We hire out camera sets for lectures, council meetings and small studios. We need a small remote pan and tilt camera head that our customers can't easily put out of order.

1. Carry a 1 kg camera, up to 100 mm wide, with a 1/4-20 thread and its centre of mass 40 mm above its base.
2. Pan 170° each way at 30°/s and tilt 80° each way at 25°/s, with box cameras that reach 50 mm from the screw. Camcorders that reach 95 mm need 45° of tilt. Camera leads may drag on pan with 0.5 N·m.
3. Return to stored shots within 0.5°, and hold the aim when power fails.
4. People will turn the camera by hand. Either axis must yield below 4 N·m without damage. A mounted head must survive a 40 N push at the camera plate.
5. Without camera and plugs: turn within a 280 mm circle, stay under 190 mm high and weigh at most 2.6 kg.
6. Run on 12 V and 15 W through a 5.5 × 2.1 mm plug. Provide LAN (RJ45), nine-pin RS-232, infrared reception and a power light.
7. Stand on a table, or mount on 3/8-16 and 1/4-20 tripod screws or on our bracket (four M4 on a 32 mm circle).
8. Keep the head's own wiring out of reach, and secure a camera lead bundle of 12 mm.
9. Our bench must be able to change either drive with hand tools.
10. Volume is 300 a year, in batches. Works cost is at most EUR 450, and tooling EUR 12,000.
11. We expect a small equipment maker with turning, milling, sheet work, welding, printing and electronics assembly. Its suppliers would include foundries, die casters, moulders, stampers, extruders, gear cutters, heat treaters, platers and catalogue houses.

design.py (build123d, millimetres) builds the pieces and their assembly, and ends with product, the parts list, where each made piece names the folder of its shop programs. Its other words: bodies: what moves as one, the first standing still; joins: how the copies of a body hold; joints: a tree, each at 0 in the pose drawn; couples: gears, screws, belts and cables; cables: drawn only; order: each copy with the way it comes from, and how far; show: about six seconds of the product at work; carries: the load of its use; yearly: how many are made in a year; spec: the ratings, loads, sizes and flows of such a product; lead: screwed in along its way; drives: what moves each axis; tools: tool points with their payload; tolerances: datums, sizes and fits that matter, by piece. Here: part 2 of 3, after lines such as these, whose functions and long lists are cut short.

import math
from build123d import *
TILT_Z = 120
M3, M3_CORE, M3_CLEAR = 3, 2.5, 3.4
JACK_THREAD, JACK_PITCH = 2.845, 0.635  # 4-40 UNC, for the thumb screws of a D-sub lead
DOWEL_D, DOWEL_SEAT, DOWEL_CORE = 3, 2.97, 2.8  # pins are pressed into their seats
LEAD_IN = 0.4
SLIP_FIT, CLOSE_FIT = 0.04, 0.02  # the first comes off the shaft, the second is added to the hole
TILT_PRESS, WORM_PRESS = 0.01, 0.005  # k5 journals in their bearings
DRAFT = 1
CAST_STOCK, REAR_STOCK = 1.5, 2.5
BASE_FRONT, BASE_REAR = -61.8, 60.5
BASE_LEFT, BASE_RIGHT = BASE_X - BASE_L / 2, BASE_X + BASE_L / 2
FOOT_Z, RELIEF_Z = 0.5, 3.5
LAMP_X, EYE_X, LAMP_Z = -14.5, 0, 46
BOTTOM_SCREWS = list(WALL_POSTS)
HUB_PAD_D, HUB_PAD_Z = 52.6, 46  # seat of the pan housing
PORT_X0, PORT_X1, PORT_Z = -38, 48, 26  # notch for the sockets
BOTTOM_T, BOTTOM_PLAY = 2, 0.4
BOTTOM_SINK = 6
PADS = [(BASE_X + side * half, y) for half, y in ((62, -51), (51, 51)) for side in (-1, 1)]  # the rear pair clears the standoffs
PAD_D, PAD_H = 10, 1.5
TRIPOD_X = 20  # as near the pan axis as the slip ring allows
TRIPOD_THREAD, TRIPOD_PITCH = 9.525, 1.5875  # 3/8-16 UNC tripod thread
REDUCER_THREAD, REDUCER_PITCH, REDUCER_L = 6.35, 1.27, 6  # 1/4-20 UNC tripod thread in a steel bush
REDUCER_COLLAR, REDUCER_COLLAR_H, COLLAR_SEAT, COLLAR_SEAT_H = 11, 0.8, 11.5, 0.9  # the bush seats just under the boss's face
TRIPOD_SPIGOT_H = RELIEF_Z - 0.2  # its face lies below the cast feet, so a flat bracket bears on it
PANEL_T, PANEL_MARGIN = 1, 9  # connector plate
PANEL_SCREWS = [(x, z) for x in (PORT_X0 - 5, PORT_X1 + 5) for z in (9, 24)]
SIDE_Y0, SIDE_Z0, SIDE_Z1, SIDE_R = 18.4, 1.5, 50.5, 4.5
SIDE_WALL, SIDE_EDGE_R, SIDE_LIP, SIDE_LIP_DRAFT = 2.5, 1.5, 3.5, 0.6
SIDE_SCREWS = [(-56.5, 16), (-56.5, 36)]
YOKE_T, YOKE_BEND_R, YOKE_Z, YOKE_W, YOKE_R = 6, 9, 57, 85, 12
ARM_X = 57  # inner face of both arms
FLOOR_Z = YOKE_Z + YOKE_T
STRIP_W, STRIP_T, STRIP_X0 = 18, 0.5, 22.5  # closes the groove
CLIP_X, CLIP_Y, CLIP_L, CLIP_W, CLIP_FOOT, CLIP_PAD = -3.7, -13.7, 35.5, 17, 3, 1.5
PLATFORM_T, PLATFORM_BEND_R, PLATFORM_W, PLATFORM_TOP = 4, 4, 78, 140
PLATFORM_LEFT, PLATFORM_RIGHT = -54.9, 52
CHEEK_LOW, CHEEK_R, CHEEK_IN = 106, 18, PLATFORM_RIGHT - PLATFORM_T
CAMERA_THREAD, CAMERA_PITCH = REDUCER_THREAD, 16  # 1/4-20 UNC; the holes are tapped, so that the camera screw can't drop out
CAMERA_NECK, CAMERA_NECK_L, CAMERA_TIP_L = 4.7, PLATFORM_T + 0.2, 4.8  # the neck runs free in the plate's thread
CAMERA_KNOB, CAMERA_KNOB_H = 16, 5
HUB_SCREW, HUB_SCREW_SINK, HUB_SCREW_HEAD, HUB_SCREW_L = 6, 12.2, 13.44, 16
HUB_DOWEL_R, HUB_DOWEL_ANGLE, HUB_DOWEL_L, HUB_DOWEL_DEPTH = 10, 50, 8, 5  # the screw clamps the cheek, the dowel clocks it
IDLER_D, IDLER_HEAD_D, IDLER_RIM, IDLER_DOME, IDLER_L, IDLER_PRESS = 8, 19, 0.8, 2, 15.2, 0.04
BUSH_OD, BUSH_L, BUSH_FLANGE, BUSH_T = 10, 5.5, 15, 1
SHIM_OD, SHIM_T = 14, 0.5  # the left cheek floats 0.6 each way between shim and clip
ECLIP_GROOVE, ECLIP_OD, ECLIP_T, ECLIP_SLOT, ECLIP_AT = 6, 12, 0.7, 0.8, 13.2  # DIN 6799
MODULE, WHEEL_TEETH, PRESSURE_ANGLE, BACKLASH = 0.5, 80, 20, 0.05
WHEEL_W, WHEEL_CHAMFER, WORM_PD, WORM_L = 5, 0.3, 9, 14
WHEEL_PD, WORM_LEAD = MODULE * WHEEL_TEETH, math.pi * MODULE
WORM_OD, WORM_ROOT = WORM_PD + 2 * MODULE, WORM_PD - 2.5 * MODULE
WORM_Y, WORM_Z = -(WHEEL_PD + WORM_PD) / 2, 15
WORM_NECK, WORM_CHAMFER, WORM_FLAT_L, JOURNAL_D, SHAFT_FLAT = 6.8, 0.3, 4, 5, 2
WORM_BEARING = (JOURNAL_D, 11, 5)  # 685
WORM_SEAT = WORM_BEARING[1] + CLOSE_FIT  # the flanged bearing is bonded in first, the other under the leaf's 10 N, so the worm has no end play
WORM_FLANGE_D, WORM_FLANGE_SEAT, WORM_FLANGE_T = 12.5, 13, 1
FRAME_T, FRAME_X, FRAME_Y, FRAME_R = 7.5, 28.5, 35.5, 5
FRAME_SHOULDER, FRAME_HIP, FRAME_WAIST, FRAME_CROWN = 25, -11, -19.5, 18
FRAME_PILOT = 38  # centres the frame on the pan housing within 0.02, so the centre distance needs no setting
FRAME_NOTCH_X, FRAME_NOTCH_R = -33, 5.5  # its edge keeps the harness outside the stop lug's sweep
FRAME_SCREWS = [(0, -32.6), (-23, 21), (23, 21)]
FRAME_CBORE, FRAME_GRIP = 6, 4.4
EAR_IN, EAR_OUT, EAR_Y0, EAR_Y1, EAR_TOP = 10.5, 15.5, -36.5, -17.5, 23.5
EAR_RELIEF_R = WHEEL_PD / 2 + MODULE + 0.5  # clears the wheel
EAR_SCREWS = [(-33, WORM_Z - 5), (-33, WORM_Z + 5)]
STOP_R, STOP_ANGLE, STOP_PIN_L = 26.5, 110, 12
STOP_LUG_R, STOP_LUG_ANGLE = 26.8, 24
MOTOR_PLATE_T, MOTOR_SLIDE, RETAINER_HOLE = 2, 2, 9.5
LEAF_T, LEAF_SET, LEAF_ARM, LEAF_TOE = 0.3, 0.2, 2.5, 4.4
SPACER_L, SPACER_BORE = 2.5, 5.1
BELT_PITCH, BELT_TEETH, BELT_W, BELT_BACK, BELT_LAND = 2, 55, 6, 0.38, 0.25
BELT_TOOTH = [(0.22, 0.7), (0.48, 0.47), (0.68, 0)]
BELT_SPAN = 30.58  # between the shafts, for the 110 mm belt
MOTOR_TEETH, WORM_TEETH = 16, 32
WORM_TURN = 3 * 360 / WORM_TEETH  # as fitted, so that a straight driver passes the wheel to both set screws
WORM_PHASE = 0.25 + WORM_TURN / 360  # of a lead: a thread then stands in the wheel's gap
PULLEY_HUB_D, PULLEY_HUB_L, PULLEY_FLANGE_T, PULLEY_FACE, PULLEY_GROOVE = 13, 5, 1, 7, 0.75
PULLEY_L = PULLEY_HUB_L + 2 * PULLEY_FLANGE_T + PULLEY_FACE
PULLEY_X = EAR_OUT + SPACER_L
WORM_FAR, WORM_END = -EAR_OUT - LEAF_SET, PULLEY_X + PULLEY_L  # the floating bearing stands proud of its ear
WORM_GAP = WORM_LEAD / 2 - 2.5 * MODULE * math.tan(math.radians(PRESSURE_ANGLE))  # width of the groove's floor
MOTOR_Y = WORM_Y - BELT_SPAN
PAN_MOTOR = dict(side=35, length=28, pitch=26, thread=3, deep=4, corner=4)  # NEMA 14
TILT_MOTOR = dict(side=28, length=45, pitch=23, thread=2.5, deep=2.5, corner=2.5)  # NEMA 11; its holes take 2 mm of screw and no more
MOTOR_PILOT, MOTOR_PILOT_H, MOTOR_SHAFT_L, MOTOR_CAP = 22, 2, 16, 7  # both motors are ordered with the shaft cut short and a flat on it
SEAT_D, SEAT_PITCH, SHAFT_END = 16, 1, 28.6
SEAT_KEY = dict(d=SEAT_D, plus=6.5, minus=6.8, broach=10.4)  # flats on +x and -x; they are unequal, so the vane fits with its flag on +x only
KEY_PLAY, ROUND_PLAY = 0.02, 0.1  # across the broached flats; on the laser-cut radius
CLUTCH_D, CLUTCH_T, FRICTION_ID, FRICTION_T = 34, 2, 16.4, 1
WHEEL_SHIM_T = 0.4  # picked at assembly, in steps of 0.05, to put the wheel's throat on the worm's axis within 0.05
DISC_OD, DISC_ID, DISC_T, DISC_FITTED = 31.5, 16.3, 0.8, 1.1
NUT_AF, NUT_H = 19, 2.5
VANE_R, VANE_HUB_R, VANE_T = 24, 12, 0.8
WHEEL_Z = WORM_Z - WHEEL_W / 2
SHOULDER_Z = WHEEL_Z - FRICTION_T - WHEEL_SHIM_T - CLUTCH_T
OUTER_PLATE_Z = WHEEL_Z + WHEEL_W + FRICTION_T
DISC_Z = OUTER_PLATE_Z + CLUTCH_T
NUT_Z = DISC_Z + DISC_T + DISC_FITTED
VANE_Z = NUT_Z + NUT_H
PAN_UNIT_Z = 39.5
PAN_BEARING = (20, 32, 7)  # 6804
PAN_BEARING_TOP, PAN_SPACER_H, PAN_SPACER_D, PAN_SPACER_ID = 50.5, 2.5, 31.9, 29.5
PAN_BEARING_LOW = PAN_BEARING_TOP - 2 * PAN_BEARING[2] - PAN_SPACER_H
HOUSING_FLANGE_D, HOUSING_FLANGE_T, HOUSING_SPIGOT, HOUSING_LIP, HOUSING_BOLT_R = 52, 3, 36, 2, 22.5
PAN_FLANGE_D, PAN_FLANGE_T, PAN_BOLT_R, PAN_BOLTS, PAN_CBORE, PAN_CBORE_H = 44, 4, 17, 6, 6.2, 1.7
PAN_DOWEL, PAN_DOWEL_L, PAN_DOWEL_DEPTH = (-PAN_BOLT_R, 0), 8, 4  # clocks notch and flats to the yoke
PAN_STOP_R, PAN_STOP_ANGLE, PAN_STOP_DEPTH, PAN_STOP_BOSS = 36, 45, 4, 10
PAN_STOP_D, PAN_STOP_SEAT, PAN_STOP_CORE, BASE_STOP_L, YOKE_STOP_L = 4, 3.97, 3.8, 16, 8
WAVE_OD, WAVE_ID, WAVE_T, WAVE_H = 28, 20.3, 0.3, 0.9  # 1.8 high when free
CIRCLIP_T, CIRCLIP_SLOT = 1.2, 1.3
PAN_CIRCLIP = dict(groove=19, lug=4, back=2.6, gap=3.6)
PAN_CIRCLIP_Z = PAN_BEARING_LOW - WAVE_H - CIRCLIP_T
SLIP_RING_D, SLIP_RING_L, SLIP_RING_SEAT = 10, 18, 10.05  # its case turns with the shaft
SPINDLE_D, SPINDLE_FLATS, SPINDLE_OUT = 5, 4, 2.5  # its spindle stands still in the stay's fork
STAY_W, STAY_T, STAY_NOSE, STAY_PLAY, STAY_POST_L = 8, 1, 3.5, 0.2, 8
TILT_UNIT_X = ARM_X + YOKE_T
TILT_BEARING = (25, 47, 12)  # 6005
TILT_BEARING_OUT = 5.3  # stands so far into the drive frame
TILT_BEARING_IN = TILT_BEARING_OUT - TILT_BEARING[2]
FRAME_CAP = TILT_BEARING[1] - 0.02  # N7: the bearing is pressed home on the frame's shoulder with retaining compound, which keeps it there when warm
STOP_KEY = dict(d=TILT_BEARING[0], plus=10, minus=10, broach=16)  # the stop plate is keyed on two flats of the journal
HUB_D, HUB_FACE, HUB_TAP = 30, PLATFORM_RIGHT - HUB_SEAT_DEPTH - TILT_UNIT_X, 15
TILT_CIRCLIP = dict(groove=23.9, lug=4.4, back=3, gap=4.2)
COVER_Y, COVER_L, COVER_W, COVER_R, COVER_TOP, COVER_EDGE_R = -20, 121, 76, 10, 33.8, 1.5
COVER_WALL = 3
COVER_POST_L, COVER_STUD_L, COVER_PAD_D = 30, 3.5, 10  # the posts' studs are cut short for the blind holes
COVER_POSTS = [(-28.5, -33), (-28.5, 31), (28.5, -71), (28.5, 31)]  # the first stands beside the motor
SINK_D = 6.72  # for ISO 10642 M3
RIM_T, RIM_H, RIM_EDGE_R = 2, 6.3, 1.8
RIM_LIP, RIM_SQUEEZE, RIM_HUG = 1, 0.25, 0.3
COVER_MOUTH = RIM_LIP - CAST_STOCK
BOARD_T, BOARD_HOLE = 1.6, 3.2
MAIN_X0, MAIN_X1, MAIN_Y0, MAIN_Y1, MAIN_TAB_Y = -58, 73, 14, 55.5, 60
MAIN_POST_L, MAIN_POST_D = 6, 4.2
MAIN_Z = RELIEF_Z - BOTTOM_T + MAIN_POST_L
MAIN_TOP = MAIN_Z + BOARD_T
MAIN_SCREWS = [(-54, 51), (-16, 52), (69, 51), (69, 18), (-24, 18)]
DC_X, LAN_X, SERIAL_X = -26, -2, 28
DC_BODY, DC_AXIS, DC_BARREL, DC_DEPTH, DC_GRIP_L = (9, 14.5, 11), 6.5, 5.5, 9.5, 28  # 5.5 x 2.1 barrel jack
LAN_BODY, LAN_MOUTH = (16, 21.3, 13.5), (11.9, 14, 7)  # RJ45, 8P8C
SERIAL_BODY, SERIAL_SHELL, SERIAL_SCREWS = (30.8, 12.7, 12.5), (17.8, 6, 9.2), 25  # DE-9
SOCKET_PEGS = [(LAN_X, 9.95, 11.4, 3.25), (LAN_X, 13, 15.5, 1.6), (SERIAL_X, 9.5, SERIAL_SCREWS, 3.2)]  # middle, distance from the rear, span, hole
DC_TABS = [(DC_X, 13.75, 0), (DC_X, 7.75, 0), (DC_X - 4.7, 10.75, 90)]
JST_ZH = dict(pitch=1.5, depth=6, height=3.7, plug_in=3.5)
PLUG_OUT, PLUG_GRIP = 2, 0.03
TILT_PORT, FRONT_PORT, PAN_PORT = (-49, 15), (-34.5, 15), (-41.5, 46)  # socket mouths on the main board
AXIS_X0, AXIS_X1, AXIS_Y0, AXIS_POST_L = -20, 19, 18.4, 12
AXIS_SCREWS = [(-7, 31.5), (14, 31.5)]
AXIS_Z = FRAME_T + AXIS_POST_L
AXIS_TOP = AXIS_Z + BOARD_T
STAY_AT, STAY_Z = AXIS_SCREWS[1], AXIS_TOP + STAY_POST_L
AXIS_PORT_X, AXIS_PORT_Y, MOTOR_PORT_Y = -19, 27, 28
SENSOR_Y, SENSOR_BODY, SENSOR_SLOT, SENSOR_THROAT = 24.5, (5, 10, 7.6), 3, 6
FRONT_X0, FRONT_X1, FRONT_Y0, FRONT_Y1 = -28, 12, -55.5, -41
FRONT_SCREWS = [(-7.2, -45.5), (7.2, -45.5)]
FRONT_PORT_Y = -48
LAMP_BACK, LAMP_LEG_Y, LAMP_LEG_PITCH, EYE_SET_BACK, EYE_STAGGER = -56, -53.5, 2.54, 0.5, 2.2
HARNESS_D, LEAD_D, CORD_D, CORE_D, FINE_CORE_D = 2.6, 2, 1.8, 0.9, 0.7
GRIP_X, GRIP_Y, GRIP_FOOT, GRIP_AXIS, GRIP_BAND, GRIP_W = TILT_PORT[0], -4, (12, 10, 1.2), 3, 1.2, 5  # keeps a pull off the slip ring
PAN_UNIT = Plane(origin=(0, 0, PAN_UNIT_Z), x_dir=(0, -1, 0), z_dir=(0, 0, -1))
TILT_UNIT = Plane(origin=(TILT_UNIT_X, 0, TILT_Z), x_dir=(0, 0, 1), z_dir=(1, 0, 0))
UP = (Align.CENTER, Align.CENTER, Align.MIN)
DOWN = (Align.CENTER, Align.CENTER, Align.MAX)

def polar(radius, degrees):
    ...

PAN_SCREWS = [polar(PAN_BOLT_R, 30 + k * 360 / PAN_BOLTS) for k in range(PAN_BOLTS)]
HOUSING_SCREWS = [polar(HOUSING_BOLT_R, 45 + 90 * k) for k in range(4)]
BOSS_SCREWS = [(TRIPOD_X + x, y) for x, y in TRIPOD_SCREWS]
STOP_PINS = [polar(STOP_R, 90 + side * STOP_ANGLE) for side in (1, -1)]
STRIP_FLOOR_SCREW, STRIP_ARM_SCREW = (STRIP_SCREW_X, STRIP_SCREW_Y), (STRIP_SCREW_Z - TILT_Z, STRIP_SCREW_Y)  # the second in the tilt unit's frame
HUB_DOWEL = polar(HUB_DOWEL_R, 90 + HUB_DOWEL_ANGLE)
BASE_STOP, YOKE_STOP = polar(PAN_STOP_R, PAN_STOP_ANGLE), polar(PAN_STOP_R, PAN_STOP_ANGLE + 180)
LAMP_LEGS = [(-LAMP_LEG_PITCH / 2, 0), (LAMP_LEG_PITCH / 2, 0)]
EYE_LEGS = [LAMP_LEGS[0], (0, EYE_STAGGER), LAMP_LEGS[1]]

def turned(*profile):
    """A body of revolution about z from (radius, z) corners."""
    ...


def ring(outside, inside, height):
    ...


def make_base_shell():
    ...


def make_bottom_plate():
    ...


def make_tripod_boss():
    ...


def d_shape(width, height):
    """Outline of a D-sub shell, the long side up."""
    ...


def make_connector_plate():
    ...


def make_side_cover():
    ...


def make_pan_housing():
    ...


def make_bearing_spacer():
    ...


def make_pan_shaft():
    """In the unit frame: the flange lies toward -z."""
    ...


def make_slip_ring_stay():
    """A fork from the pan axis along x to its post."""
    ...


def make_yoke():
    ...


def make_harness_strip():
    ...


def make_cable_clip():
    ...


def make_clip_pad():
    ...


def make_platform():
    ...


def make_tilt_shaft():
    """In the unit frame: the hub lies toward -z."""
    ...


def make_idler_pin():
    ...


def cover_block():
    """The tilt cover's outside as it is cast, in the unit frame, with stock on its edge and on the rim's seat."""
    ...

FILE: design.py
def cover_casting():
    """The tilt cover as it is cast, with stock on its pads."""
    mouth, floor = COVER_MOUTH, COVER_TOP - COVER_WALL
    with BuildPart() as casting:
        add(cover_block())
        with BuildPart(mode=Mode.SUBTRACT) as room:
            with BuildSketch(Plane.XY.offset(mouth)):
                with Locations((0, COVER_Y)):
                    RectangleRounded(COVER_W - 2 * COVER_WALL, COVER_L - 2 * COVER_WALL, COVER_R - COVER_WALL)
            extrude(amount=floor - mouth, taper=DRAFT)
            fillet(room.edges().group_by(Axis.Z)[-1], COVER_EDGE_R)
        with Locations(*[(x, y, COVER_POST_L - CAST_STOCK) for x, y in COVER_POSTS]):
            Cone(COVER_PAD_D / 2 - 1.5, COVER_PAD_D / 2 + 0.5, 2.7, align=UP)
    return casting.part


def make_tilt_cover():
    with BuildPart() as cover:
        add(cover_casting())
        split(bisect_by=Plane.XY.offset(RIM_LIP))
        with BuildSketch():  # the rim's seat
            with Locations((0, COVER_Y)):
                RectangleRounded(COVER_W, COVER_L, COVER_R)
        extrude(amount=COVER_TOP + 1, mode=Mode.INTERSECT)
        with Locations(*[(x, y, COVER_POST_L) for x, y in COVER_POSTS]):
            Cylinder(COVER_PAD_D / 2, 2, align=DOWN, mode=Mode.SUBTRACT)
        with Locations(*[(x, y, COVER_TOP) for x, y in COVER_POSTS]):
            CounterSinkHole(M3_CLEAR / 2, SINK_D / 2, COVER_TOP - COVER_POST_L, 90)
    return cover.part


def make_cover_rim():
    with BuildPart() as rim:
        with BuildSketch():
            RectangleRounded(COVER_W + 2 * RIM_T, COVER_L + 2 * RIM_T, COVER_R + RIM_T)
        extrude(amount=RIM_H)
        fillet(rim.edges().group_by(Axis.Z)[0] + rim.edges().group_by(Axis.Z)[-1], RIM_EDGE_R)
        for z, inset in ((RIM_LIP + RIM_SQUEEZE, RIM_HUG), (0, COVER_WALL)):  # it hugs the cover, and its lip is squeezed under the cover's edge
            with BuildSketch(Plane.XY.offset(z)):
                RectangleRounded(COVER_W - 2 * inset, COVER_L - 2 * inset, COVER_R - inset)
            extrude(amount=RIM_H, mode=Mode.SUBTRACT)
    return rim.part


# ================================================================ drive unit
def frame_outline():
    right = [(EAR_OUT, EAR_Y0), (EAR_OUT, FRAME_WAIST), (FRAME_X, FRAME_HIP), (FRAME_X, FRAME_SHOULDER), (FRAME_CROWN, FRAME_Y)]
    with BuildSketch(mode=Mode.PRIVATE) as outline:
        Polygon(*right, *[(-x, y) for x, y in reversed(right)], align=None)
        fillet(outline.vertices().filter_by(lambda v: v.Y > EAR_Y0 + 1), FRAME_R + 0.5)
        with Locations((FRAME_NOTCH_X, 0)):  # lets the harness in
            Circle(FRAME_NOTCH_R, mode=Mode.SUBTRACT)
    return outline.sketch


def make_drive_frame():
    with BuildPart() as frame:
        extrude(frame_outline(), amount=FRAME_T)
        with Locations(*[(side * (EAR_IN + EAR_OUT) / 2, (EAR_Y0 + EAR_Y1) / 2, FRAME_T) for side in (1, -1)]):
            Box(EAR_OUT - EAR_IN, EAR_Y1 - EAR_Y0, EAR_TOP - FRAME_T, align=UP)
        add(turned((0, 0), (FRAME_CAP / 2 + LEAD_IN, 0), (FRAME_CAP / 2, LEAD_IN), (FRAME_CAP / 2, TILT_BEARING_OUT),  # seat of the tilt bearing
                   (FRAME_PILOT / 2, TILT_BEARING_OUT), (FRAME_PILOT / 2, FRAME_T), (0, FRAME_T)), mode=Mode.SUBTRACT)  # pilot for the pan housing
        with Locations((0, 0, FRAME_T)):
            Cylinder(EAR_RELIEF_R, EAR_TOP, align=UP, mode=Mode.SUBTRACT)
            with Locations(*FRAME_SCREWS):
                CounterBoreHole(M3_CLEAR / 2, FRAME_CBORE / 2, FRAME_T - FRAME_GRIP, FRAME_T)
            with Locations(*AXIS_SCREWS):
                Hole(M3 / 2, FRAME_T)
            with Locations(*STOP_PINS):
                Hole(DOWEL_SEAT / 2, FRAME_T)
        with Locations(Plane.YZ.offset(EAR_OUT)):
            with Locations((WORM_Y, WORM_Z)):
                CounterBoreHole(WORM_SEAT / 2, WORM_FLANGE_SEAT / 2, WORM_FLANGE_T, 2 * EAR_OUT)
            with Locations(*EAR_SCREWS):
                Hole(M3 / 2, 2 * EAR_OUT)
    return frame.part


def make_worm():
    journal, end, neck, c = (JOURNAL_D + WORM_PRESS) / 2, (JOURNAL_D - CLOSE_FIT) / 2, WORM_NECK / 2, WORM_CHAMFER
    step = (WORM_OD - WORM_NECK) / 2
    half = [(neck, WORM_L / 2 + step), (WORM_OD / 2, WORM_L / 2)]
    with BuildPart(mode=Mode.PRIVATE) as groove:  # one turn, right-handed
        rise = (WORM_OD - WORM_ROOT) / 2 + 0.1
        flare = rise * math.tan(math.radians(PRESSURE_ANGLE))
        with BuildSketch(Plane.XZ):
            Polygon((WORM_ROOT / 2, -WORM_GAP / 2), (WORM_ROOT / 2 + rise, -WORM_GAP / 2 - flare), (WORM_ROOT / 2 + rise, WORM_GAP / 2 + flare), (WORM_ROOT / 2, WORM_GAP / 2), align=None)
        sweep(path=Edge.make_helix(WORM_LEAD, WORM_LEAD, WORM_PD / 2), is_frenet=True)
    with BuildPart() as worm:
        add(turned((0, WORM_FAR), (journal - c, WORM_FAR), (journal, WORM_FAR + c), (journal, WORM_FAR + WORM_BEARING[2]), (neck, WORM_FAR + WORM_BEARING[2]),
                   *[(r, -z) for r, z in half], *half[::-1], (neck, EAR_IN), (journal, EAR_IN), (journal, EAR_OUT), (end, EAR_OUT + c), (end, WORM_END - c), (end - c, WORM_END), (0, WORM_END)))
        for turn in range(-6, 6):
            with Locations((0, 0, (turn + WORM_PHASE) * WORM_LEAD)):
                add(groove.part, mode=Mode.SUBTRACT)
        with Locations((-SHAFT_FLAT, 0, PULLEY_X + PULLEY_HUB_L / 2)):  # flat for the pulley's set screw
            Box(1, JOURNAL_D, WORM_FLAT_L, align=(Align.MAX, Align.CENTER, Align.CENTER), mode=Mode.SUBTRACT)
    return worm.part


def keyed_hole(key, stock=0):
    """Hole for a shaft with two flats. The laser leaves stock on them; the broach takes it off, and its corners run out past the round."""
    width = key["plus"] + key["minus"] + KEY_PLAY
    with BuildSketch(mode=Mode.PRIVATE) as hole:
        Circle(key["d"] / 2 + ROUND_PLAY)
        with Locations(((key["plus"] - key["minus"]) / 2, 0)):
            Rectangle(width - 2 * stock, 2 * key["d"], mode=Mode.INTERSECT)
            if not stock:
                Rectangle(width, key["broach"])
    return hole.sketch


def make_clutch_plate():
    with BuildPart() as plate:
        with BuildSketch():
            Circle(CLUTCH_D / 2)
            add(keyed_hole(SEAT_KEY), mode=Mode.SUBTRACT)
        extrude(amount=CLUTCH_T)
    return plate.part


def make_stop_plate():
    with BuildPart() as plate:
        with BuildSketch():
            Polygon((0, 0), polar(2 * STOP_LUG_R, 90 - STOP_LUG_ANGLE), polar(2 * STOP_LUG_R, 90 + STOP_LUG_ANGLE), align=None)
            Circle(STOP_LUG_R, mode=Mode.INTERSECT)
            Circle(CLUTCH_D / 2)
            add(keyed_hole(STOP_KEY), mode=Mode.SUBTRACT)
        extrude(amount=CLUTCH_T)
    return plate.part


def make_friction_ring():
    with BuildPart() as lining:
        add(ring(CLUTCH_D, FRICTION_ID, FRICTION_T))
    return lining.part


def make_home_vane():
    """Blocks the beam over one half of the travel, and locks the two clutch nuts against each other."""
    with BuildPart() as vane:
        with BuildSketch():
            Circle(VANE_R)
            Rectangle(VANE_R, 2 * VANE_R, align=(Align.MIN, Align.CENTER), mode=Mode.INTERSECT)
            Circle(VANE_HUB_R)
            add(keyed_hole(SEAT_KEY), mode=Mode.SUBTRACT)
        extrude(amount=VANE_T)
    return vane.part


def make_leaf_spring():
    """A fork whose toes press the floating bearing's outer ring along the worm."""
    gap = WORM_BEARING[1] / 2 + 0.4
    with BuildPart() as leaf:
        with BuildSketch():
            with Locations((EAR_Y0, WORM_Z)):
                RectangleRounded(WORM_Y - EAR_Y0 + LEAF_ARM / 2, 2 * (gap + LEAF_ARM), 1, align=(Align.MIN, Align.CENTER))
            with Locations((WORM_Y, WORM_Z)):
                Rectangle(LEAF_ARM * 2, 2 * LEAF_TOE, mode=Mode.SUBTRACT)
            with Locations((WORM_Y - gap, WORM_Z)):
                RectangleRounded(gap - LEAF_ARM / 2, 2 * gap, 0.5, align=(Align.MIN, Align.CENTER), mode=Mode.SUBTRACT)
            with Locations(*EAR_SCREWS):
                Circle(M3_CLEAR / 2, mode=Mode.SUBTRACT)
        extrude(amount=LEAF_T)
    return leaf.part


def motor_plate(motor):
    """Carries the motor in slots, which tighten the belt, and shuts the worm's flanged bearing in."""
    half = max(motor["side"] / 2, motor["pitch"] / 2 + 3)
    near, far, low = MOTOR_Y + half + MOTOR_SLIDE / 2, MOTOR_Y - half - MOTOR_SLIDE / 2, FRAME_T + 0.5
    with BuildPart() as plate:
        with BuildSketch() as outline:
            Polygon((EAR_Y1, low), (EAR_Y1, EAR_TOP), (near + 2, EAR_TOP), (near, WORM_Z + half), (far, WORM_Z + half), (far, WORM_Z - half), (near, WORM_Z - half),
                    (near + 2, low - 2.5), (WORM_Y - 4, low - 2.5), (WORM_Y - 1, low), align=None)
            fillet(outline.vertices(), 1.5)
            with Locations((WORM_Y, WORM_Z)):
                Circle(RETAINER_HOLE / 2, mode=Mode.SUBTRACT)
            with Locations(*EAR_SCREWS):
                Circle(M3_CLEAR / 2, mode=Mode.SUBTRACT)
            with Locations((MOTOR_Y, WORM_Z)):
                SlotCenterToCenter(MOTOR_SLIDE, MOTOR_PILOT + 0.3, mode=Mode.SUBTRACT)
                with GridLocations(motor["pitch"], motor["pitch"], 2, 2):
                    SlotCenterToCenter(MOTOR_SLIDE, motor["thread"] + 0.4, mode=Mode.SUBTRACT)
        extrude(amount=MOTOR_PLATE_T)
    return plate.part


def make_pan_motor_plate():
    return motor_plate(PAN_MOTOR)


def make_tilt_motor_plate():
    return motor_plate(TILT_MOTOR)


def make_pulley_spacer():
    with BuildPart() as spacer:
        add(ring(WORM_NECK, SPACER_BORE, SPACER_L))
    return spacer.part


# ================================================================ boards
def board(outline, screws):
    with BuildPart() as laminate:
        with BuildSketch() as shape:
            Polygon(*outline, align=None)
            fillet(shape.vertices(), 1)
        extrude(amount=BOARD_T)
        with Locations(*screws):
            Hole(BOARD_HOLE / 2)
    return laminate.part


def make_main_board():
    left, right = PORT_X0 + 1, PORT_X1 - 1
    with BuildPart() as main:
        add(board([(MAIN_X0, MAIN_Y0), (MAIN_X1, MAIN_Y0), (MAIN_X1, MAIN_Y1), (right, MAIN_Y1), (right, MAIN_TAB_Y), (left, MAIN_TAB_Y), (left, MAIN_Y1), (MAIN_X0, MAIN_Y1)], MAIN_SCREWS))
        with BuildSketch():  # for the sockets' pegs and tabs
            for x, back, span, d in SOCKET_PEGS:
                with Locations((x, BASE_REAR - back)), GridLocations(span, 0, 2, 1):
                    Circle(d / 2)
            for x, back, turn in DC_TABS:
                with Locations((x, BASE_REAR - back)):
                    SlotOverall(3, 1, turn)
        extrude(amount=BOARD_T, mode=Mode.SUBTRACT)
    return main.part


def make_axis_board():
    return board([(AXIS_X0, AXIS_Y0), (AXIS_X1, AXIS_Y0), (AXIS_X1, FRAME_Y), (AXIS_X0, FRAME_Y)], AXIS_SCREWS)


def make_front_board():
    return board([(FRONT_X0, FRONT_Y0), (FRONT_X1, FRONT_Y0), (FRONT_X1, FRONT_Y1), (FRONT_X0, FRONT_Y1)], FRONT_SCREWS)


# ================================================================ bought parts
def wheel_section(h):
    """The worm wheel's teeth at h from its middle plane, where a gap lies on +x. Toward the faces they wrap round the worm: shallower, thicker and steeper."""
    pitch, worm, slope = WHEEL_PD / 2, WORM_PD / 2, math.tan(math.radians(PRESSURE_ANGLE))
    reach = math.hypot(worm, h)
    base = pitch * math.cos(math.atan(slope * worm / reach))
    thickness = WORM_LEAD / 2 - BACKLASH + 2 * (reach - worm) * slope
    turn = math.degrees(MODULE * math.atan(h / worm) / WHEEL_PD)
    root, tip = pitch + worm - math.sqrt((worm + 1.25 * MODULE) ** 2 - h**2), pitch + MODULE

    def involute(r):
        angle = math.acos(base / r)
        return math.tan(angle) - angle

    radii = (root, (root + tip) / 2, tip)
    half = [math.degrees(thickness / WHEEL_PD + involute(pitch) - involute(r)) for r in radii]
    step, edges = 360 / WHEEL_TEETH, []
    for k in range(WHEEL_TEETH):
        middle = turn + (k + 0.5) * step
        rising = [polar(r, middle - a) for r, a in zip(radii, half)]
        falling = [polar(r, middle + a) for r, a in zip(radii, half)][::-1]
        edges += [Edge.make_three_point_arc(*rising), Edge.make_line(rising[-1], falling[0]), Edge.make_three_point_arc(*falling), Edge.make_line(falling[-1], polar(root, middle + step - half[0]))]
    return Pos(0, 0, WHEEL_W / 2 + h) * Face(Wire(edges))


def make_worm_wheel():
    """Throated, so that the greased worm bears along a line: 110 MPa under the camera's 0.6 N m, 275 when the clutch slips at its highest."""
    with BuildPart() as wheel:
        loft([wheel_section(k * WHEEL_W / 4) for k in range(-2, 3)])
        Hole(SEAT_D / 2)
        chamfer(wheel.edges().filter_by(GeomType.CIRCLE).filter_by(lambda e: abs(e.radius - SEAT_D / 2) < 0.01), WHEEL_CHAMFER)
    return wheel.part


def ring_split(size):
    """Outside diameter of a bearing's inner ring."""
    return round(size[0] + 0.32 * (size[1] - size[0]), 1)


def bearing_inner(size):
    with BuildPart() as inner:
        add(ring(ring_split(size), size[0], size[2]))
        chamfer(inner.edges().filter_by(GeomType.CIRCLE).group_by(SortBy.RADIUS)[0], 0.3)
    return inner.part


def bearing_outer(size, flanged=False):
    """Outer ring with its two pressed shields."""
    inside, outside, width = ring_split(size) / 2 + 0.1, size[1] / 2, size[2]
    span, sunk = outside - inside, min(0.06 * width, 0.5)
    face = [(inside, sunk + 0.2), (inside + 0.15 * span, sunk + 0.2), (inside + 0.2 * span, 0.2), (inside + 0.45 * span, 0.2), (inside + 0.5 * span, sunk + 0.2),
            (inside + 0.6 * span, sunk + 0.2), (inside + 0.6 * span, 0), (outside - 0.3, 0), (outside, 0.3)]
    with BuildPart() as outer:
        add(turned(*face, *[(r, width - z) for r, z in reversed(face)]))
        if flanged:
            with Locations((0, 0, width - WORM_FLANGE_T)):
                add(ring(WORM_FLANGE_D, size[1] - 1, WORM_FLANGE_T))
    return outer.part


def circlip(groove, lug, back, gap):
    inner, across = groove / 2, gap / 2 + 2
    with BuildPart() as clip:
        with BuildSketch():
            with Locations((0, 0.2 * back)):
                Circle(inner + 0.8 * back)
            with Locations((-across, -0.6 * inner), (across, -0.6 * inner)):
                Rectangle(4, inner + lug, align=(Align.CENTER, Align.MAX))
            Circle(inner + lug, mode=Mode.INTERSECT)
            Circle(inner, mode=Mode.SUBTRACT)
            Rectangle(gap, inner + 2 * lug, align=(Align.CENTER, Align.MAX), mode=Mode.SUBTRACT)
            down = math.sqrt((inner + lug - 2) ** 2 - across**2)
            with Locations((-across, -down), (across, -down)):
                Circle(1, mode=Mode.SUBTRACT)
        extrude(amount=CIRCLIP_T)
    return clip.part


def make_e_clip():
    with BuildPart() as clip:
        with BuildSketch():
            Circle(ECLIP_OD / 2)
            Circle(ECLIP_GROOVE / 2, mode=Mode.SUBTRACT)
            Polygon((0, -2.6), (2, -2.6), (ECLIP_OD / 2, -3.6), (ECLIP_OD / 2, 3.6), (2, 2.6), (0, 2.6), align=None, mode=Mode.SUBTRACT)
        extrude(amount=ECLIP_T)
    return clip.part


def make_wave_washer():
    wave = (WAVE_H - WAVE_T) / 2
    inner, outer = (Edge.make_spline([(*polar(d / 2, a), wave + wave * math.cos(math.radians(3 * a))) for a in range(0, 360, 10)], periodic=True) for d in (WAVE_ID, WAVE_OD))
    with BuildPart() as washer:
        extrude(Face.make_surface_from_curves(inner, outer), amount=WAVE_T, dir=(0, 0, 1))
    return washer.part


def make_disc_spring():
    with BuildPart() as disc:
        add(turned((DISC_OD / 2, 0), (DISC_OD / 2, DISC_T), (DISC_ID / 2, DISC_FITTED), (DISC_ID / 2, DISC_FITTED - DISC_T)))
    return disc.part


def hex_nut(d, flats, height):
    with BuildPart() as nut:
        with BuildSketch():
            RegularPolygon(flats / 2, 6, major_radius=False)
        extrude(amount=height)
        Hole(d / 2)
    return nut.part


def make_reducer_bush():
    with BuildPart() as bush:
        add(ring(TRIPOD_THREAD, REDUCER_THREAD, REDUCER_L))
        add(ring(REDUCER_COLLAR, REDUCER_THREAD, REDUCER_COLLAR_H))
        Box(REDUCER_COLLAR, 1.2, 0.6, align=UP, mode=Mode.SUBTRACT)  # slot for a screwdriver
    return bush.part


def make_camera_screw():
    """Its neck starts at z = 0, over the knob. It is shown turned back flush into the plate, as it travels without a camera."""
    neck, tip, end, c = CAMERA_NECK / 2, CAMERA_THREAD / 2, CAMERA_NECK_L + CAMERA_TIP_L, LEAD_IN
    with BuildPart() as bolt:
        add(turned((0, -CAMERA_KNOB_H), (CAMERA_KNOB / 2, -CAMERA_KNOB_H), (CAMERA_KNOB / 2, 0), (neck, 0), (neck, CAMERA_NECK_L), (tip, CAMERA_NECK_L), (tip, end - c), (tip - c, end), (0, end)))
        with Locations((0, 0, -CAMERA_KNOB_H)):
            Box(2 * CAMERA_KNOB, 1.8, 1.5, align=UP, mode=Mode.SUBTRACT)  # slot for a coin
    return bolt.part


def make_slip_ring_case():
    """Its open end is z = 0."""
    with BuildPart() as case:
        Cylinder(SLIP_RING_D / 2, SLIP_RING_L, align=DOWN)
        chamfer(case.edges().group_by(Axis.Z)[0], 0.1)
        Hole(SPINDLE_D / 2 + 0.05, SLIP_RING_L - 2)
    return case.part


def make_slip_ring_spindle():
    with BuildPart() as spindle:
        with Locations((0, 0, SPINDLE_OUT)):
            Cylinder(SPINDLE_D / 2, SPINDLE_OUT + SLIP_RING_L - 2.1, align=DOWN)
        with PolarLocations(SPINDLE_FLATS / 2, 2, 90):
            Box(1, SPINDLE_D, SPINDLE_OUT, align=(Align.MIN, Align.CENTER, Align.MIN), mode=Mode.SUBTRACT)
    return spindle.part


def make_harness_grip():
    bore = HARNESS_D / 2
    with BuildPart() as grip:
        Box(*GRIP_FOOT, align=UP)
        with BuildSketch(Plane.XZ):
            with Locations((0, GRIP_AXIS)):
                Circle(bore + GRIP_BAND)
                Circle(bore, mode=Mode.SUBTRACT)
                Rectangle(0.7 * HARNESS_D, HARNESS_D, align=(Align.CENTER, Align.MIN), mode=Mode.SUBTRACT)
        extrude(amount=GRIP_W / 2, both=True)
    return grip.part


def make_flanged_bush():
    bore, body = IDLER_D / 2, BUSH_OD / 2
    with BuildPart() as bush:
        add(turned((bore, BUSH_T - BUSH_L), (body - LEAD_IN, BUSH_T - BUSH_L), (body, BUSH_T - BUSH_L + LEAD_IN), (body, 0), (BUSH_FLANGE / 2, 0), (BUSH_FLANGE / 2, BUSH_T), (bore, BUSH_T)))
    return bush.part


def screw(kind, d, length):
    """Socket screws: "cap" ISO 4762, "button" ISO 7380, "sunk" ISO 10642 and "set" ISO 4026."""
    tip = [(0, -length), (0.38 * d, -length), (d / 2, 0.12 * d - length)]
    cap, button = 1.5 * d + (1 if d < 4 else 0.75) - 0.25 * (d < 3), 1.9 * d
    head, top, key = {
        "cap": ([(d / 2, 0), (cap / 2, 0), (cap / 2, 0.9 * d), (cap / 2 - 0.1 * d, d), (0, d)], d, d - 0.5),
        "button": ([(d / 2, 0), (button / 2, 0), (button / 2, 0.08 * d), (0.8 * d, 0.29 * d), (0.6 * d, 0.46 * d), (0.42 * d, 0.55 * d), (0, 0.55 * d)], 0.55 * d, 2 * d / 3),
        "sunk": ([(d / 2, -0.62 * d), (1.12 * d, 0), (0, 0)], 0, 2 * d / 3),
        "set": ([(d / 2, 0), (0, 0)], 0, d / 2),
    }[kind]
    with BuildPart() as bolt:
        add(turned(*tip, *head))
        with BuildSketch(Plane.XY.offset(top)):
            RegularPolygon(key / 2, 6, major_radius=False)
        extrude(amount=-(0.55 if kind in ("cap", "set") else 0.36) * d, mode=Mode.SUBTRACT)
    return bolt.part


def dowel(d, length):
    with BuildPart() as pin:
        Cylinder(d / 2, length, align=UP)
        chamfer(pin.edges().filter_by(GeomType.CIRCLE), 0.3)
    return pin.part

def standoff(length, stud, flats=5.5, undercut=0, d=M3):
    """Male-female hexagon standoff with turned ends."""
    with BuildPart() as post:
        Cylinder(0.59 * flats, length, align=UP)
        chamfer(post.edges().filter_by(GeomType.CIRCLE), 0.08 * flats)
        with BuildSketch():
            RegularPolygon(flats / 2, 6, major_radius=False, rotation=30)
        extrude(amount=length, mode=Mode.INTERSECT)
        Cylinder(d / 2, stud, align=DOWN)
        chamfer(post.edges().group_by(Axis.Z)[0], 0.3)
        if undercut:
            with Locations((0, 0, -undercut)):
                add(ring(d + 1, d - 0.65, undercut), mode=Mode.SUBTRACT)
        with Locations((0, 0, length)):
            Hole(d / 2, min(6, length - 1))
    return post.part


def make_rubber_pad():
    with BuildPart() as pad:
        Cone(PAD_D / 2 - 0.8, PAD_D / 2, PAD_H, align=DOWN)
    return pad.part


def motor_case(motor):
    """Hybrid stepper; its flange is z = 0 and its lead leaves the rear cap."""
    with BuildPart() as case:
        Box(motor["side"], motor["side"], motor["length"], align=DOWN)
        chamfer(case.edges().filter_by(Axis.Z), motor["corner"])
        with BuildSketch(Plane.XY.offset(-MOTOR_CAP)) as stack:  # the laminations stand back from the caps at the corners
            Rectangle(motor["side"] + 1, motor["side"] + 1)
            Circle(0.61 * motor["side"], mode=Mode.SUBTRACT)
        extrude(stack.sketch, amount=2 * MOTOR_CAP - motor["length"], mode=Mode.SUBTRACT)
        Cylinder(MOTOR_PILOT / 2, MOTOR_PILOT_H, align=UP)
        with Locations((0, 0, MOTOR_PILOT_H)):
            Hole(JOURNAL_D / 2 + 0.05, MOTOR_PILOT_H + motor["length"] - 2)
        with GridLocations(motor["pitch"], motor["pitch"], 2, 2):
            Hole(motor["thread"] / 2, motor["deep"])
    return case.part


def motor_shaft(motor):
    with BuildPart() as shaft:
        with Locations((0, 0, MOTOR_SHAFT_L)):
            Cylinder(JOURNAL_D / 2, MOTOR_SHAFT_L + motor["length"] - 2.1, align=DOWN)
        chamfer(shaft.edges().group_by(Axis.Z)[-1], 0.3)
        with Locations((-SHAFT_FLAT, 0, SPACER_L)):
            Box(1, JOURNAL_D, MOTOR_SHAFT_L, align=(Align.MAX, Align.CENTER, Align.MIN), mode=Mode.SUBTRACT)
    return shaft.part


def pulley_radius(teeth):
    return teeth * BELT_PITCH / (2 * math.pi)


def set_screw_places(side):
    """Mouths of a pulley's two tapped holes: over the shaft's flat on -x, and on +y (side 1) or -y."""
    return [Location((-PULLEY_HUB_D / 2, 0, PULLEY_HUB_L / 2), (0, -90, 0)), Location((0, side * PULLEY_HUB_D / 2, PULLEY_HUB_L / 2), (-90 * side, 0, 0))]


def pulley(teeth, phase, side):
    """Flanged GT2 pulley; phase turns its grooves to the belt's teeth."""
    tip = pulley_radius(teeth) - BELT_LAND
    with BuildPart() as wheel:
        with BuildSketch(Plane.XY.offset(PULLEY_HUB_L + PULLEY_FLANGE_T)):
            Circle(tip)
            with PolarLocations(tip, teeth, phase):
                Polygon((-PULLEY_GROOVE, -0.4), (0.1, -0.75), (0.1, 0.75), (-PULLEY_GROOVE, 0.4), align=None, mode=Mode.SUBTRACT)
        extrude(amount=PULLEY_FACE)
        with Locations((0, 0, PULLEY_HUB_L), (0, 0, PULLEY_L - PULLEY_FLANGE_T)):
            Cylinder(round(2 * tip + 3.2) / 2, PULLEY_FLANGE_T, align=UP)
        Cylinder(PULLEY_HUB_D / 2, PULLEY_HUB_L, align=UP)
        Hole(JOURNAL_D / 2)
        with Locations(*set_screw_places(side)):
            Hole(M3 / 2, PULLEY_HUB_D / 2 - 1.8)
    return wheel.part


BELT_LEAN = math.asin((pulley_radius(WORM_TEETH) - pulley_radius(MOTOR_TEETH)) / BELT_SPAN)


def belt_point(s, h):
    """The point s along the belt from the back of the worm pulley, h outside its pitch line; the motor lies toward -y."""
    big, small, run = pulley_radius(WORM_TEETH), pulley_radius(MOTOR_TEETH), BELT_SPAN * math.cos(BELT_LEAN)
    wrap, length = math.pi / 2 + BELT_LEAN, BELT_TEETH * BELT_PITCH
    s %= length
    side, s = (1, s) if s <= length / 2 else (-1, length - s)
    along = min(max(s - big * wrap, 0), run)
    if along < run:
        angle = min(s / big, wrap)
        return side * ((big + h) * math.sin(angle) + along * math.cos(angle)), (big + h) * math.cos(angle) - along * math.sin(angle)
    angle = math.pi - (length / 2 - s) / small
    return side * (small + h) * math.sin(angle), (small + h) * math.cos(angle) - BELT_SPAN


def make_timing_belt():
    length, leave = BELT_TEETH * BELT_PITCH, pulley_radius(WORM_TEETH) * (math.pi / 2 + BELT_LEAN)
    meet = leave + BELT_SPAN * math.cos(BELT_LEAN)
    tooth = [(-u, depth) for u, depth in BELT_TOOTH[::-1]] + BELT_TOOTH
    back = [belt_point(s, BELT_BACK) for s in (-leave, 0, leave, meet, length / 2, -meet)]
    with BuildPart() as belt:
        with BuildSketch():
            with BuildLine():
                ThreePointArc(*back[:3])
                Line(back[2], back[3])
                ThreePointArc(*back[3:])
                Line(back[5], back[0])
            make_face()
            Polygon(*[belt_point(k * BELT_PITCH + u, -BELT_LAND - depth) for k in range(BELT_TEETH) for u, depth in tooth][::-1], align=None, mode=Mode.SUBTRACT)
        extrude(amount=BELT_W / 2, both=True)
    return belt.part


def jst_socket(ways, pitch, depth, height, plug_in):
    """Side-entry JST socket; its mouth is at the origin and faces -y."""
    with BuildPart() as socket:
        Box((ways + 2) * pitch, depth, height, align=(Align.CENTER, Align.MIN, Align.MIN))
        with Locations((0, 0, 0.5)):
            Box((ways + 1) * pitch + 0.1, plug_in, height - 1, align=(Align.CENTER, Align.MIN, Align.MIN), mode=Mode.SUBTRACT)
            Box(2.1, plug_in, height, align=(Align.CENTER, Align.MIN, Align.MIN), mode=Mode.SUBTRACT)  # keyway
    return socket.part


def jst_plug(ways, pitch, height, plug_in, **_):
    with BuildPart() as plug:
        with Locations((0, -PLUG_OUT, 0.5)):
            Box((ways + 1) * pitch, plug_in + PLUG_OUT, height - 1 + PLUG_GRIP, align=(Align.CENTER, Align.MIN, Align.MIN))
            Box(2, plug_in + PLUG_OUT, height - 0.6, align=(Align.CENTER, Align.MIN, Align.MIN))  # key
    return plug.part


def make_home_sensor():
    """Slotted optical switch that lies on its side; the slot opens toward -y."""
    with BuildPart() as sensor:
        Box(*SENSOR_BODY, align=UP)
        with Locations((0, -SENSOR_BODY[1] / 2, SENSOR_BODY[2] / 2)):
            Box(SENSOR_BODY[0], SENSOR_THROAT, SENSOR_SLOT, align=(Align.CENTER, Align.MIN, Align.CENTER), mode=Mode.SUBTRACT)
    return sensor.part


def domed_lamp(legs):
    """3 mm lamp or receiver with its legs bent down to the board; it looks along z and the board lies toward -y."""
    drop = LAMP_Z - PAN_UNIT_Z
    with BuildPart() as lamp:
        Cylinder(1.5, 5.3, align=UP)
        fillet(lamp.edges().group_by(Axis.Z)[-1], 1.45)
        Cylinder(1.9, 0.8, align=UP)
        for x, stagger in legs:
            behind = LAMP_LEG_Y - LAMP_BACK + stagger
            with Locations((x, 0, 0)):
                Box(0.5, 0.5, behind + 0.25, align=DOWN)
            with Locations((x, 0, -behind)):
                Box(0.5, drop, 0.5, align=(Align.CENTER, Align.MAX, Align.CENTER))
    return lamp.part


def make_dc_jack():
    with BuildPart() as jack:
        Box(*DC_BODY, align=(Align.CENTER, Align.MAX, Align.MIN))
        with BuildSketch(Plane.XZ):
            with Locations((0, DC_AXIS)):
                Circle(DC_BARREL / 2 + 0.05)
                Circle(1, mode=Mode.SUBTRACT)
        extrude(amount=DC_DEPTH, mode=Mode.SUBTRACT)
    return jack.part


def make_dc_plug():
    barrel = DC_BARREL / 2
    with BuildPart() as plug:
        add(turned((1.05, -DC_DEPTH), (barrel, -DC_DEPTH), (barrel, 0), (4.7, 0), (4.7, 17), (3.2, 20), (2.6, DC_GRIP_L), (0, DC_GRIP_L), (0, 0.5), (1.05, 0.5)))
    return plug.part


def make_lan_jack():
    with BuildPart() as jack:
        Box(*LAN_BODY, align=(Align.CENTER, Align.MAX, Align.MIN))
        with Locations((0, 0, 4.5)):
            Box(*LAN_MOUTH, align=(Align.CENTER, Align.MAX, Align.MIN), mode=Mode.SUBTRACT)
            Box(6.2, LAN_MOUTH[1], 3, align=(Align.CENTER, Align.MAX, Align.MAX), mode=Mode.SUBTRACT)  # for the plug's latch
    return jack.part


def make_serial_socket():
    with BuildPart() as socket:
        Box(*SERIAL_BODY, align=(Align.CENTER, Align.MAX, Align.MIN))
        with BuildSketch(Plane.XZ):
            with Locations((0, SERIAL_BODY[2] / 2)):
                add(d_shape(SERIAL_SHELL[0], SERIAL_SHELL[2]))
                add(d_shape(SERIAL_SHELL[0] - 0.9, SERIAL_SHELL[2] - 0.9), mode=Mode.SUBTRACT)
                for count, y in ((5, 1.42), (4, -1.42)):
                    with Locations((0, y)), GridLocations(2.77, 0, count, 1):
                        Circle(0.5)
        extrude(amount=-SERIAL_SHELL[1])
        with Locations(*[Location((side * SERIAL_SCREWS / 2, 0, SERIAL_BODY[2] / 2), (-90, 0, 0)) for side in (1, -1)]):
            Hole(JACK_THREAD / 2, 6)
    return socket.part


# ================================================================ assembly
def along_x(x, y, z):
    return Location((x, y, z), (0, 90, 0))


def against_x(x, y, z):
    return Location((x, y, z), (0, -90, 0))


def upside_down(x, y, z):
    return Location((x, y, z), (180, 0, 0))


def from_rear(x, y, z):
    return Location((x, y, z), (-90, 0, 0))


def motor_screws(motor):
    half = motor["pitch"] / 2
    return [along_x(EAR_OUT + MOTOR_PLATE_T, MOTOR_Y + y, WORM_Z + z) for y in (-half, half) for z in (-half, half)]


PAN, TILT = PAN_UNIT.location, TILT_UNIT.location
UNITS = (PAN, TILT)
BOTTOM_Z = RELIEF_Z - BOTTOM_T
WORM_AT, MOTOR_AT = along_x(0, WORM_Y, WORM_Z) * Rot(0, 0, WORM_TURN), along_x(EAR_OUT, MOTOR_Y, WORM_Z)
AXIS_PORT = Location((AXIS_PORT_X, AXIS_PORT_Y, AXIS_Z), (0, 0, -90)) * Rot(0, 180, 0)
MOTOR_PORT = Location((AXIS_X0, MOTOR_PORT_Y, AXIS_TOP), (0, 0, -90))
STAY_TURN = Rot(0, 0, math.degrees(math.atan2(STAY_AT[1], STAY_AT[0])))
WIDE_PORTS = [Pos(*PAN_PORT, MAIN_TOP), Pos(*TILT_PORT, MAIN_TOP)]
NARROW_PORTS = [PAN * MOTOR_PORT, TILT * MOTOR_PORT, Location((FRONT_X0, FRONT_PORT_Y, PAN_UNIT_Z), (0, 0, -90)), Pos(*FRONT_PORT, MAIN_TOP)]

if __name__ == "__main__":
    frame, worm, wheel, belt = make_drive_frame(), make_worm(), make_worm_wheel(), make_timing_belt()
    clutch_plate, friction_ring, disc_spring, nut, vane = make_clutch_plate(), make_friction_ring(), make_disc_spring(), hex_nut(SEAT_D, NUT_AF, NUT_H), make_home_vane()
    leaf, spacer, axis_board, sensor = make_leaf_spring(), make_pulley_spacer(), make_axis_board(), make_home_sensor()
    worm_pulley, motor_pulley = pulley(WORM_TEETH, 90, 1), pulley(MOTOR_TEETH, 180 / MOTOR_TEETH, -1)
    cap_screw, button_screw, short_screw, sunk_screw, set_screw = screw("cap", M3, 8), screw("button", M3, 6), screw("button", M3, 5), screw("sunk", M3, 8), screw("set", M3, 4)
    pad, cover_post, board_post = make_rubber_pad(), standoff(COVER_POST_L, COVER_STUD_L), standoff(AXIS_POST_L, 6, undercut=0.75)
    sunk_z = BOTTOM_Z - (SINK_D - BOTTOM_SINK) / 2
    board_screw_z = ((AXIS_TOP, STAY_Z + STAY_T), (AXIS_TOP, AXIS_TOP))
    pan_seats = (PAN_BEARING_LOW, PAN_BEARING_TOP - PAN_BEARING[2])
    pulley_seats = [unit * seat for seat in (WORM_AT * Pos(0, 0, PULLEY_X), MOTOR_AT * Pos(0, 0, SPACER_L)) for unit in UNITS]
    assembly = Compound(children=[
        Pos(0, 0, 0) * make_base_shell(),  # Base shell-1
        Pos(0, 0, BOTTOM_Z) * make_bottom_plate(),  # Bottom plate-1
        Pos(TRIPOD_X, 0, RELIEF_Z) * make_tripod_boss(),  # Tripod boss-1
        Plane.XZ.offset(-BASE_REAR - PANEL_T).location * make_connector_plate(),  # Connector plate-1
        Plane((BASE_LEFT, 0, SIDE_Z0 + SIDE_Z1), x_dir=(0, 1, 0), z_dir=(-1, 0, 0)).location * make_side_cover(),  # Side cover-1
        *[Pos(x, y, BOTTOM_Z) * pad for x, y in PADS],  # Rubber pad
        *[upside_down(x, y, sunk_z) * sunk_screw for x, y in BOTTOM_SCREWS],  # Bottom screw
        *[upside_down(x, y, sunk_z) * screw("sunk", M3, 5) for x, y in BOSS_SCREWS],  # Boss screw
        Pos(TRIPOD_X, 0, RELIEF_Z - TRIPOD_SPIGOT_H + COLLAR_SEAT_H - REDUCER_COLLAR_H) * make_reducer_bush(),  # Reducer bush-1
        Pos(GRIP_X, GRIP_Y, RELIEF_Z) * make_harness_grip(),  # Harness grip-1
        *[from_rear(x, BASE_REAR + PANEL_T, z) * short_screw for x, z in PANEL_SCREWS],  # Panel screw
        *[from_rear(x, BASE_REAR + SIDE_WALL - 0.1, z) * button_screw for x, z in SIDE_SCREWS],  # Side cover screw
        Pos(0, 0, 0) * make_pan_housing(),  # Pan housing-1
        *[upside_down(x, y, HUB_PAD_Z - HOUSING_FLANGE_T) * cap_screw for x, y in HOUSING_SCREWS],  # Housing screw
        *[Pos(0, 0, z) * bearing_outer(PAN_BEARING) for z in pan_seats],  # Pan bearing outer
        *[Pos(0, 0, z) * bearing_inner(PAN_BEARING) for z in pan_seats],  # Pan bearing inner
        Pos(0, 0, PAN_BEARING_LOW + PAN_BEARING[2]) * make_bearing_spacer(),  # Bearing spacer-1
        PAN * make_pan_shaft(),  # Pan shaft-1
        PAN * Pos(0, 0, SHAFT_END) * make_slip_ring_case(),  # Slip ring case-1
        PAN * Pos(0, 0, SHAFT_END) * STAY_TURN * make_slip_ring_spindle(),  # Slip ring spindle-1
        PAN * Pos(0, 0, STAY_Z) * STAY_TURN * make_slip_ring_stay(),  # Slip ring stay-1
        PAN * Pos(*STAY_AT, AXIS_TOP) * standoff(STAY_POST_L, 6, undercut=0.75),  # Stay post-1
        upside_down(*PAN_DOWEL, YOKE_Z + PAN_DOWEL_DEPTH) * dowel(DOWEL_D, PAN_DOWEL_L),  # Flange dowel-1
        Pos(0, 0, PAN_BEARING_LOW - WAVE_H) * make_wave_washer(),  # Wave washer-1
        Pos(0, 0, PAN_CIRCLIP_Z) * circlip(**PAN_CIRCLIP),  # Pan circlip-1
        *[upside_down(x, y, YOKE_Z - PAN_FLANGE_T + PAN_CBORE_H) * button_screw for x, y in PAN_SCREWS],  # Flange screw
        Pos(*BASE_STOP, PAN_UNIT_Z) * dowel(PAN_STOP_D, BASE_STOP_L),  # Base stop pin-1
        upside_down(*YOKE_STOP, YOKE_Z + PAN_STOP_DEPTH) * dowel(PAN_STOP_D, YOKE_STOP_L),  # Yoke stop pin-1
        Pos(0, 0, 0) * make_yoke(),  # Yoke-1
        Pos(0, 0, 0) * make_harness_strip(),  # Harness strip-1
        *[place * screw("button", M3, 4) for place in (upside_down(*STRIP_FLOOR_SCREW, YOKE_Z - STRIP_T), TILT * Pos(*STRIP_ARM_SCREW, STRIP_T))],  # Strip screw
        Pos(CLIP_X, CLIP_Y, FLOOR_Z) * make_clip_pad(),  # Clip pad-1
        Pos(CLIP_X, CLIP_Y, FLOOR_Z + CLIP_PAD) * make_cable_clip(),  # Cable clip-1
        Pos(0, 0, 0) * make_platform(),  # Platform-1
        Pos(0, 0, PLATFORM_TOP - CAMERA_NECK_L - CAMERA_TIP_L) * make_camera_screw(),  # Camera screw-1
        TILT * make_tilt_shaft(),  # Tilt shaft-1
        TILT * Pos(0, 0, TILT_BEARING_IN) * bearing_outer(TILT_BEARING),  # Tilt bearing outer-1
        TILT * Pos(0, 0, TILT_BEARING_IN) * bearing_inner(TILT_BEARING),  # Tilt bearing inner-1
        TILT * Pos(0, 0, TILT_BEARING_OUT) * circlip(**TILT_CIRCLIP),  # Tilt circlip-1
        against_x(CHEEK_IN - (HUB_SCREW_HEAD - HUB_SCREW_SINK) / 2, 0, TILT_Z) * screw("sunk", HUB_SCREW, HUB_SCREW_L),  # Hub screw-1
        TILT * upside_down(*HUB_DOWEL, HUB_FACE + HUB_DOWEL_DEPTH - 0.4) * dowel(DOWEL_D, HUB_DOWEL_L),  # Hub dowel-1
        along_x(-TILT_UNIT_X, 0, TILT_Z) * make_idler_pin(),  # Idler pin-1
        along_x(-ARM_X, 0, TILT_Z) * ring(SHIM_OD, IDLER_D + 0.05, SHIM_T),  # Idler shim-1
        against_x(PLATFORM_LEFT, 0, TILT_Z) * make_flanged_bush(),  # Idler bush-1
        along_x(ECLIP_AT - TILT_UNIT_X + 0.05, 0, TILT_Z) * Rot(0, 0, 180) * make_e_clip(),  # Idler clip-1
        TILT * make_tilt_cover(),  # Tilt cover-1
        TILT * Pos(0, COVER_Y, 0) * make_cover_rim(),  # Cover rim-1
        *[TILT * Pos(x, y, 0) * cover_post for x, y in COVER_POSTS],  # Cover post
        *[TILT * Pos(x, y, COVER_TOP) * sunk_screw for x, y in COVER_POSTS],  # Cover screw
        *[unit * frame for unit in UNITS],  # Drive frame
        *[unit * Pos(x, y, FRAME_GRIP) * cap_screw for unit in UNITS for x, y in FRAME_SCREWS],  # Frame screw
        *[TILT * upside_down(x, y, STOP_PIN_L) * dowel(DOWEL_D, STOP_PIN_L) for x, y in STOP_PINS],  # Tilt stop pin
        *[unit * WORM_AT * worm for unit in UNITS],  # Worm
        *[unit * WORM_AT * Pos(0, 0, EAR_IN) * bearing_outer(WORM_BEARING, True) for unit in UNITS],  # Fixed bearing outer
        *[unit * WORM_AT * Pos(0, 0, EAR_IN) * bearing_inner(WORM_BEARING) for unit in UNITS],  # Fixed bearing inner
        *[unit * WORM_AT * Pos(0, 0, WORM_FAR) * bearing_outer(WORM_BEARING) for unit in UNITS],  # Floating bearing outer
        *[unit * WORM_AT * Pos(0, 0, WORM_FAR) * bearing_inner(WORM_BEARING) for unit in UNITS],  # Floating bearing inner
        *[unit * Plane.YZ.offset(-EAR_OUT - LEAF_T).location * leaf for unit in UNITS],  # Leaf spring
        *[unit * against_x(-EAR_OUT - LEAF_T, y, z) * short_screw for unit in UNITS for y, z in EAR_SCREWS],  # Leaf screw
        PAN * Plane.YZ.offset(EAR_OUT).location * make_pan_motor_plate(),  # Pan motor plate-1
        TILT * Plane.YZ.offset(EAR_OUT).location * make_tilt_motor_plate(),  # Tilt motor plate-1
        *[unit * along_x(EAR_OUT + MOTOR_PLATE_T, y, z) * button_screw for unit in UNITS for y, z in EAR_SCREWS],  # Plate screw
        PAN * MOTOR_AT * motor_case(PAN_MOTOR),  # Pan motor-1
        PAN * MOTOR_AT * motor_shaft(PAN_MOTOR),  # Pan motor shaft-1
        TILT * MOTOR_AT * motor_case(TILT_MOTOR),  # Tilt motor-1
        TILT * MOTOR_AT * motor_shaft(TILT_MOTOR),  # Tilt motor shaft-1
        *[PAN * place * screw("cap", M3, 5) for place in motor_screws(PAN_MOTOR)],  # Pan motor screw
        *[TILT * place * screw("cap", 2.5, 4) for place in motor_screws(TILT_MOTOR)],  # Tilt motor screw
        *[unit * WORM_AT * Pos(0, 0, EAR_OUT) * spacer for unit in UNITS],  # Pulley spacer
        *[place * worm_pulley for place in pulley_seats[:2]],  # Worm pulley
        *[place * motor_pulley for place in pulley_seats[2:]],  # Motor pulley
        *[place * set_screw_places(side)[k] * Pos(0, 0, -sunk) * set_screw for k, sunk in enumerate((JOURNAL_D / 2 - SHAFT_FLAT, CLOSE_FIT / 2)) for place, side in zip(pulley_seats, (1, 1, -1, -1))],  # Set screw
        *[unit * along_x(WORM_END - PULLEY_FLANGE_T - PULLEY_FACE / 2, WORM_Y, WORM_Z) * belt for unit in UNITS],  # Timing belt
        TILT * Pos(0, 0, SHOULDER_Z) * make_stop_plate(),  # Stop plate-1
        *[unit * Pos(0, 0, z) * clutch_plate for unit, z in ((PAN, SHOULDER_Z), (PAN, OUTER_PLATE_Z), (TILT, OUTER_PLATE_Z))],  # Clutch plate
        *[unit * Pos(0, 0, SHOULDER_Z + CLUTCH_T) * ring(CLUTCH_D, SEAT_D + 0.05, WHEEL_SHIM_T) for unit in UNITS],  # Wheel shim
        *[unit * Pos(0, 0, z) * friction_ring for unit in UNITS for z in (WHEEL_Z - FRICTION_T, WHEEL_Z + WHEEL_W)],  # Friction ring
        *[unit * Pos(0, 0, WHEEL_Z) * wheel for unit in UNITS],  # Worm wheel
        *[unit * Pos(0, 0, z) * disc_spring for unit in UNITS for z in (DISC_Z, DISC_Z + DISC_T)],  # Disc spring
        *[unit * Pos(0, 0, z) * nut for unit in UNITS for z in (NUT_Z, VANE_Z + VANE_T)],  # Clutch nut
        *[unit * Pos(0, 0, VANE_Z) * vane for unit in UNITS],  # Home vane
        *[unit * Pos(x, y, FRAME_T) * board_post for unit in UNITS for x, y in AXIS_SCREWS],  # Board post
        *[unit * Pos(0, 0, AXIS_Z) * axis_board for unit in UNITS],  # Axis board
        *[unit * Pos(x, y, z) * button_screw for unit, heights in zip(UNITS, board_screw_z) for (x, y), z in zip(AXIS_SCREWS, heights)],  # Axis board screw
        *[unit * Pos(0, SENSOR_Y, AXIS_TOP) * sensor for unit in UNITS],  # Home sensor
        Pos(0, 0, PAN_UNIT_Z - BOARD_T) * make_front_board(),  # Front board-1
        *[upside_down(x, y, PAN_UNIT_Z - BOARD_T) * button_screw for x, y in FRONT_SCREWS],  # Front board screw
        Location((LAMP_X, LAMP_BACK, LAMP_Z), (90, 0, 0)) * domed_lamp(LAMP_LEGS),  # Power lamp-1
        Location((EYE_X, LAMP_BACK + EYE_SET_BACK, LAMP_Z), (90, 0, 0)) * domed_lamp(EYE_LEGS),  # Infrared receiver-1
        *[Pos(x, y, BOTTOM_Z) * ring(MAIN_POST_D, M3, MAIN_POST_L) for x, y in MAIN_SCREWS],  # Clinch standoff
        Pos(0, 0, MAIN_Z) * make_main_board(),  # Main board-1
        *[Pos(x, y, MAIN_TOP) * button_screw for x, y in MAIN_SCREWS],  # Main board screw
        Pos(DC_X, BASE_REAR, MAIN_TOP) * make_dc_jack(),  # DC jack-1
        Pos(LAN_X, BASE_REAR + PANEL_T, MAIN_TOP) * make_lan_jack(),  # LAN jack-1
        Pos(SERIAL_X, BASE_REAR, MAIN_TOP) * make_serial_socket(),  # Serial socket-1
        *[from_rear(SERIAL_X + side * SERIAL_SCREWS / 2, BASE_REAR + PANEL_T, MAIN_TOP + SERIAL_BODY[2] / 2) * standoff(5, 5, 4.75, d=JACK_THREAD) for side in (1, -1)],  # Jack screw
        from_rear(DC_X, BASE_REAR, MAIN_TOP + DC_AXIS) * make_dc_plug(),  # DC plug-1
        *[place * jst_socket(8, **JST_ZH) for place in WIDE_PORTS],  # Harness socket
        *[place * jst_plug(8, **JST_ZH) for place in WIDE_PORTS],  # Harness plug
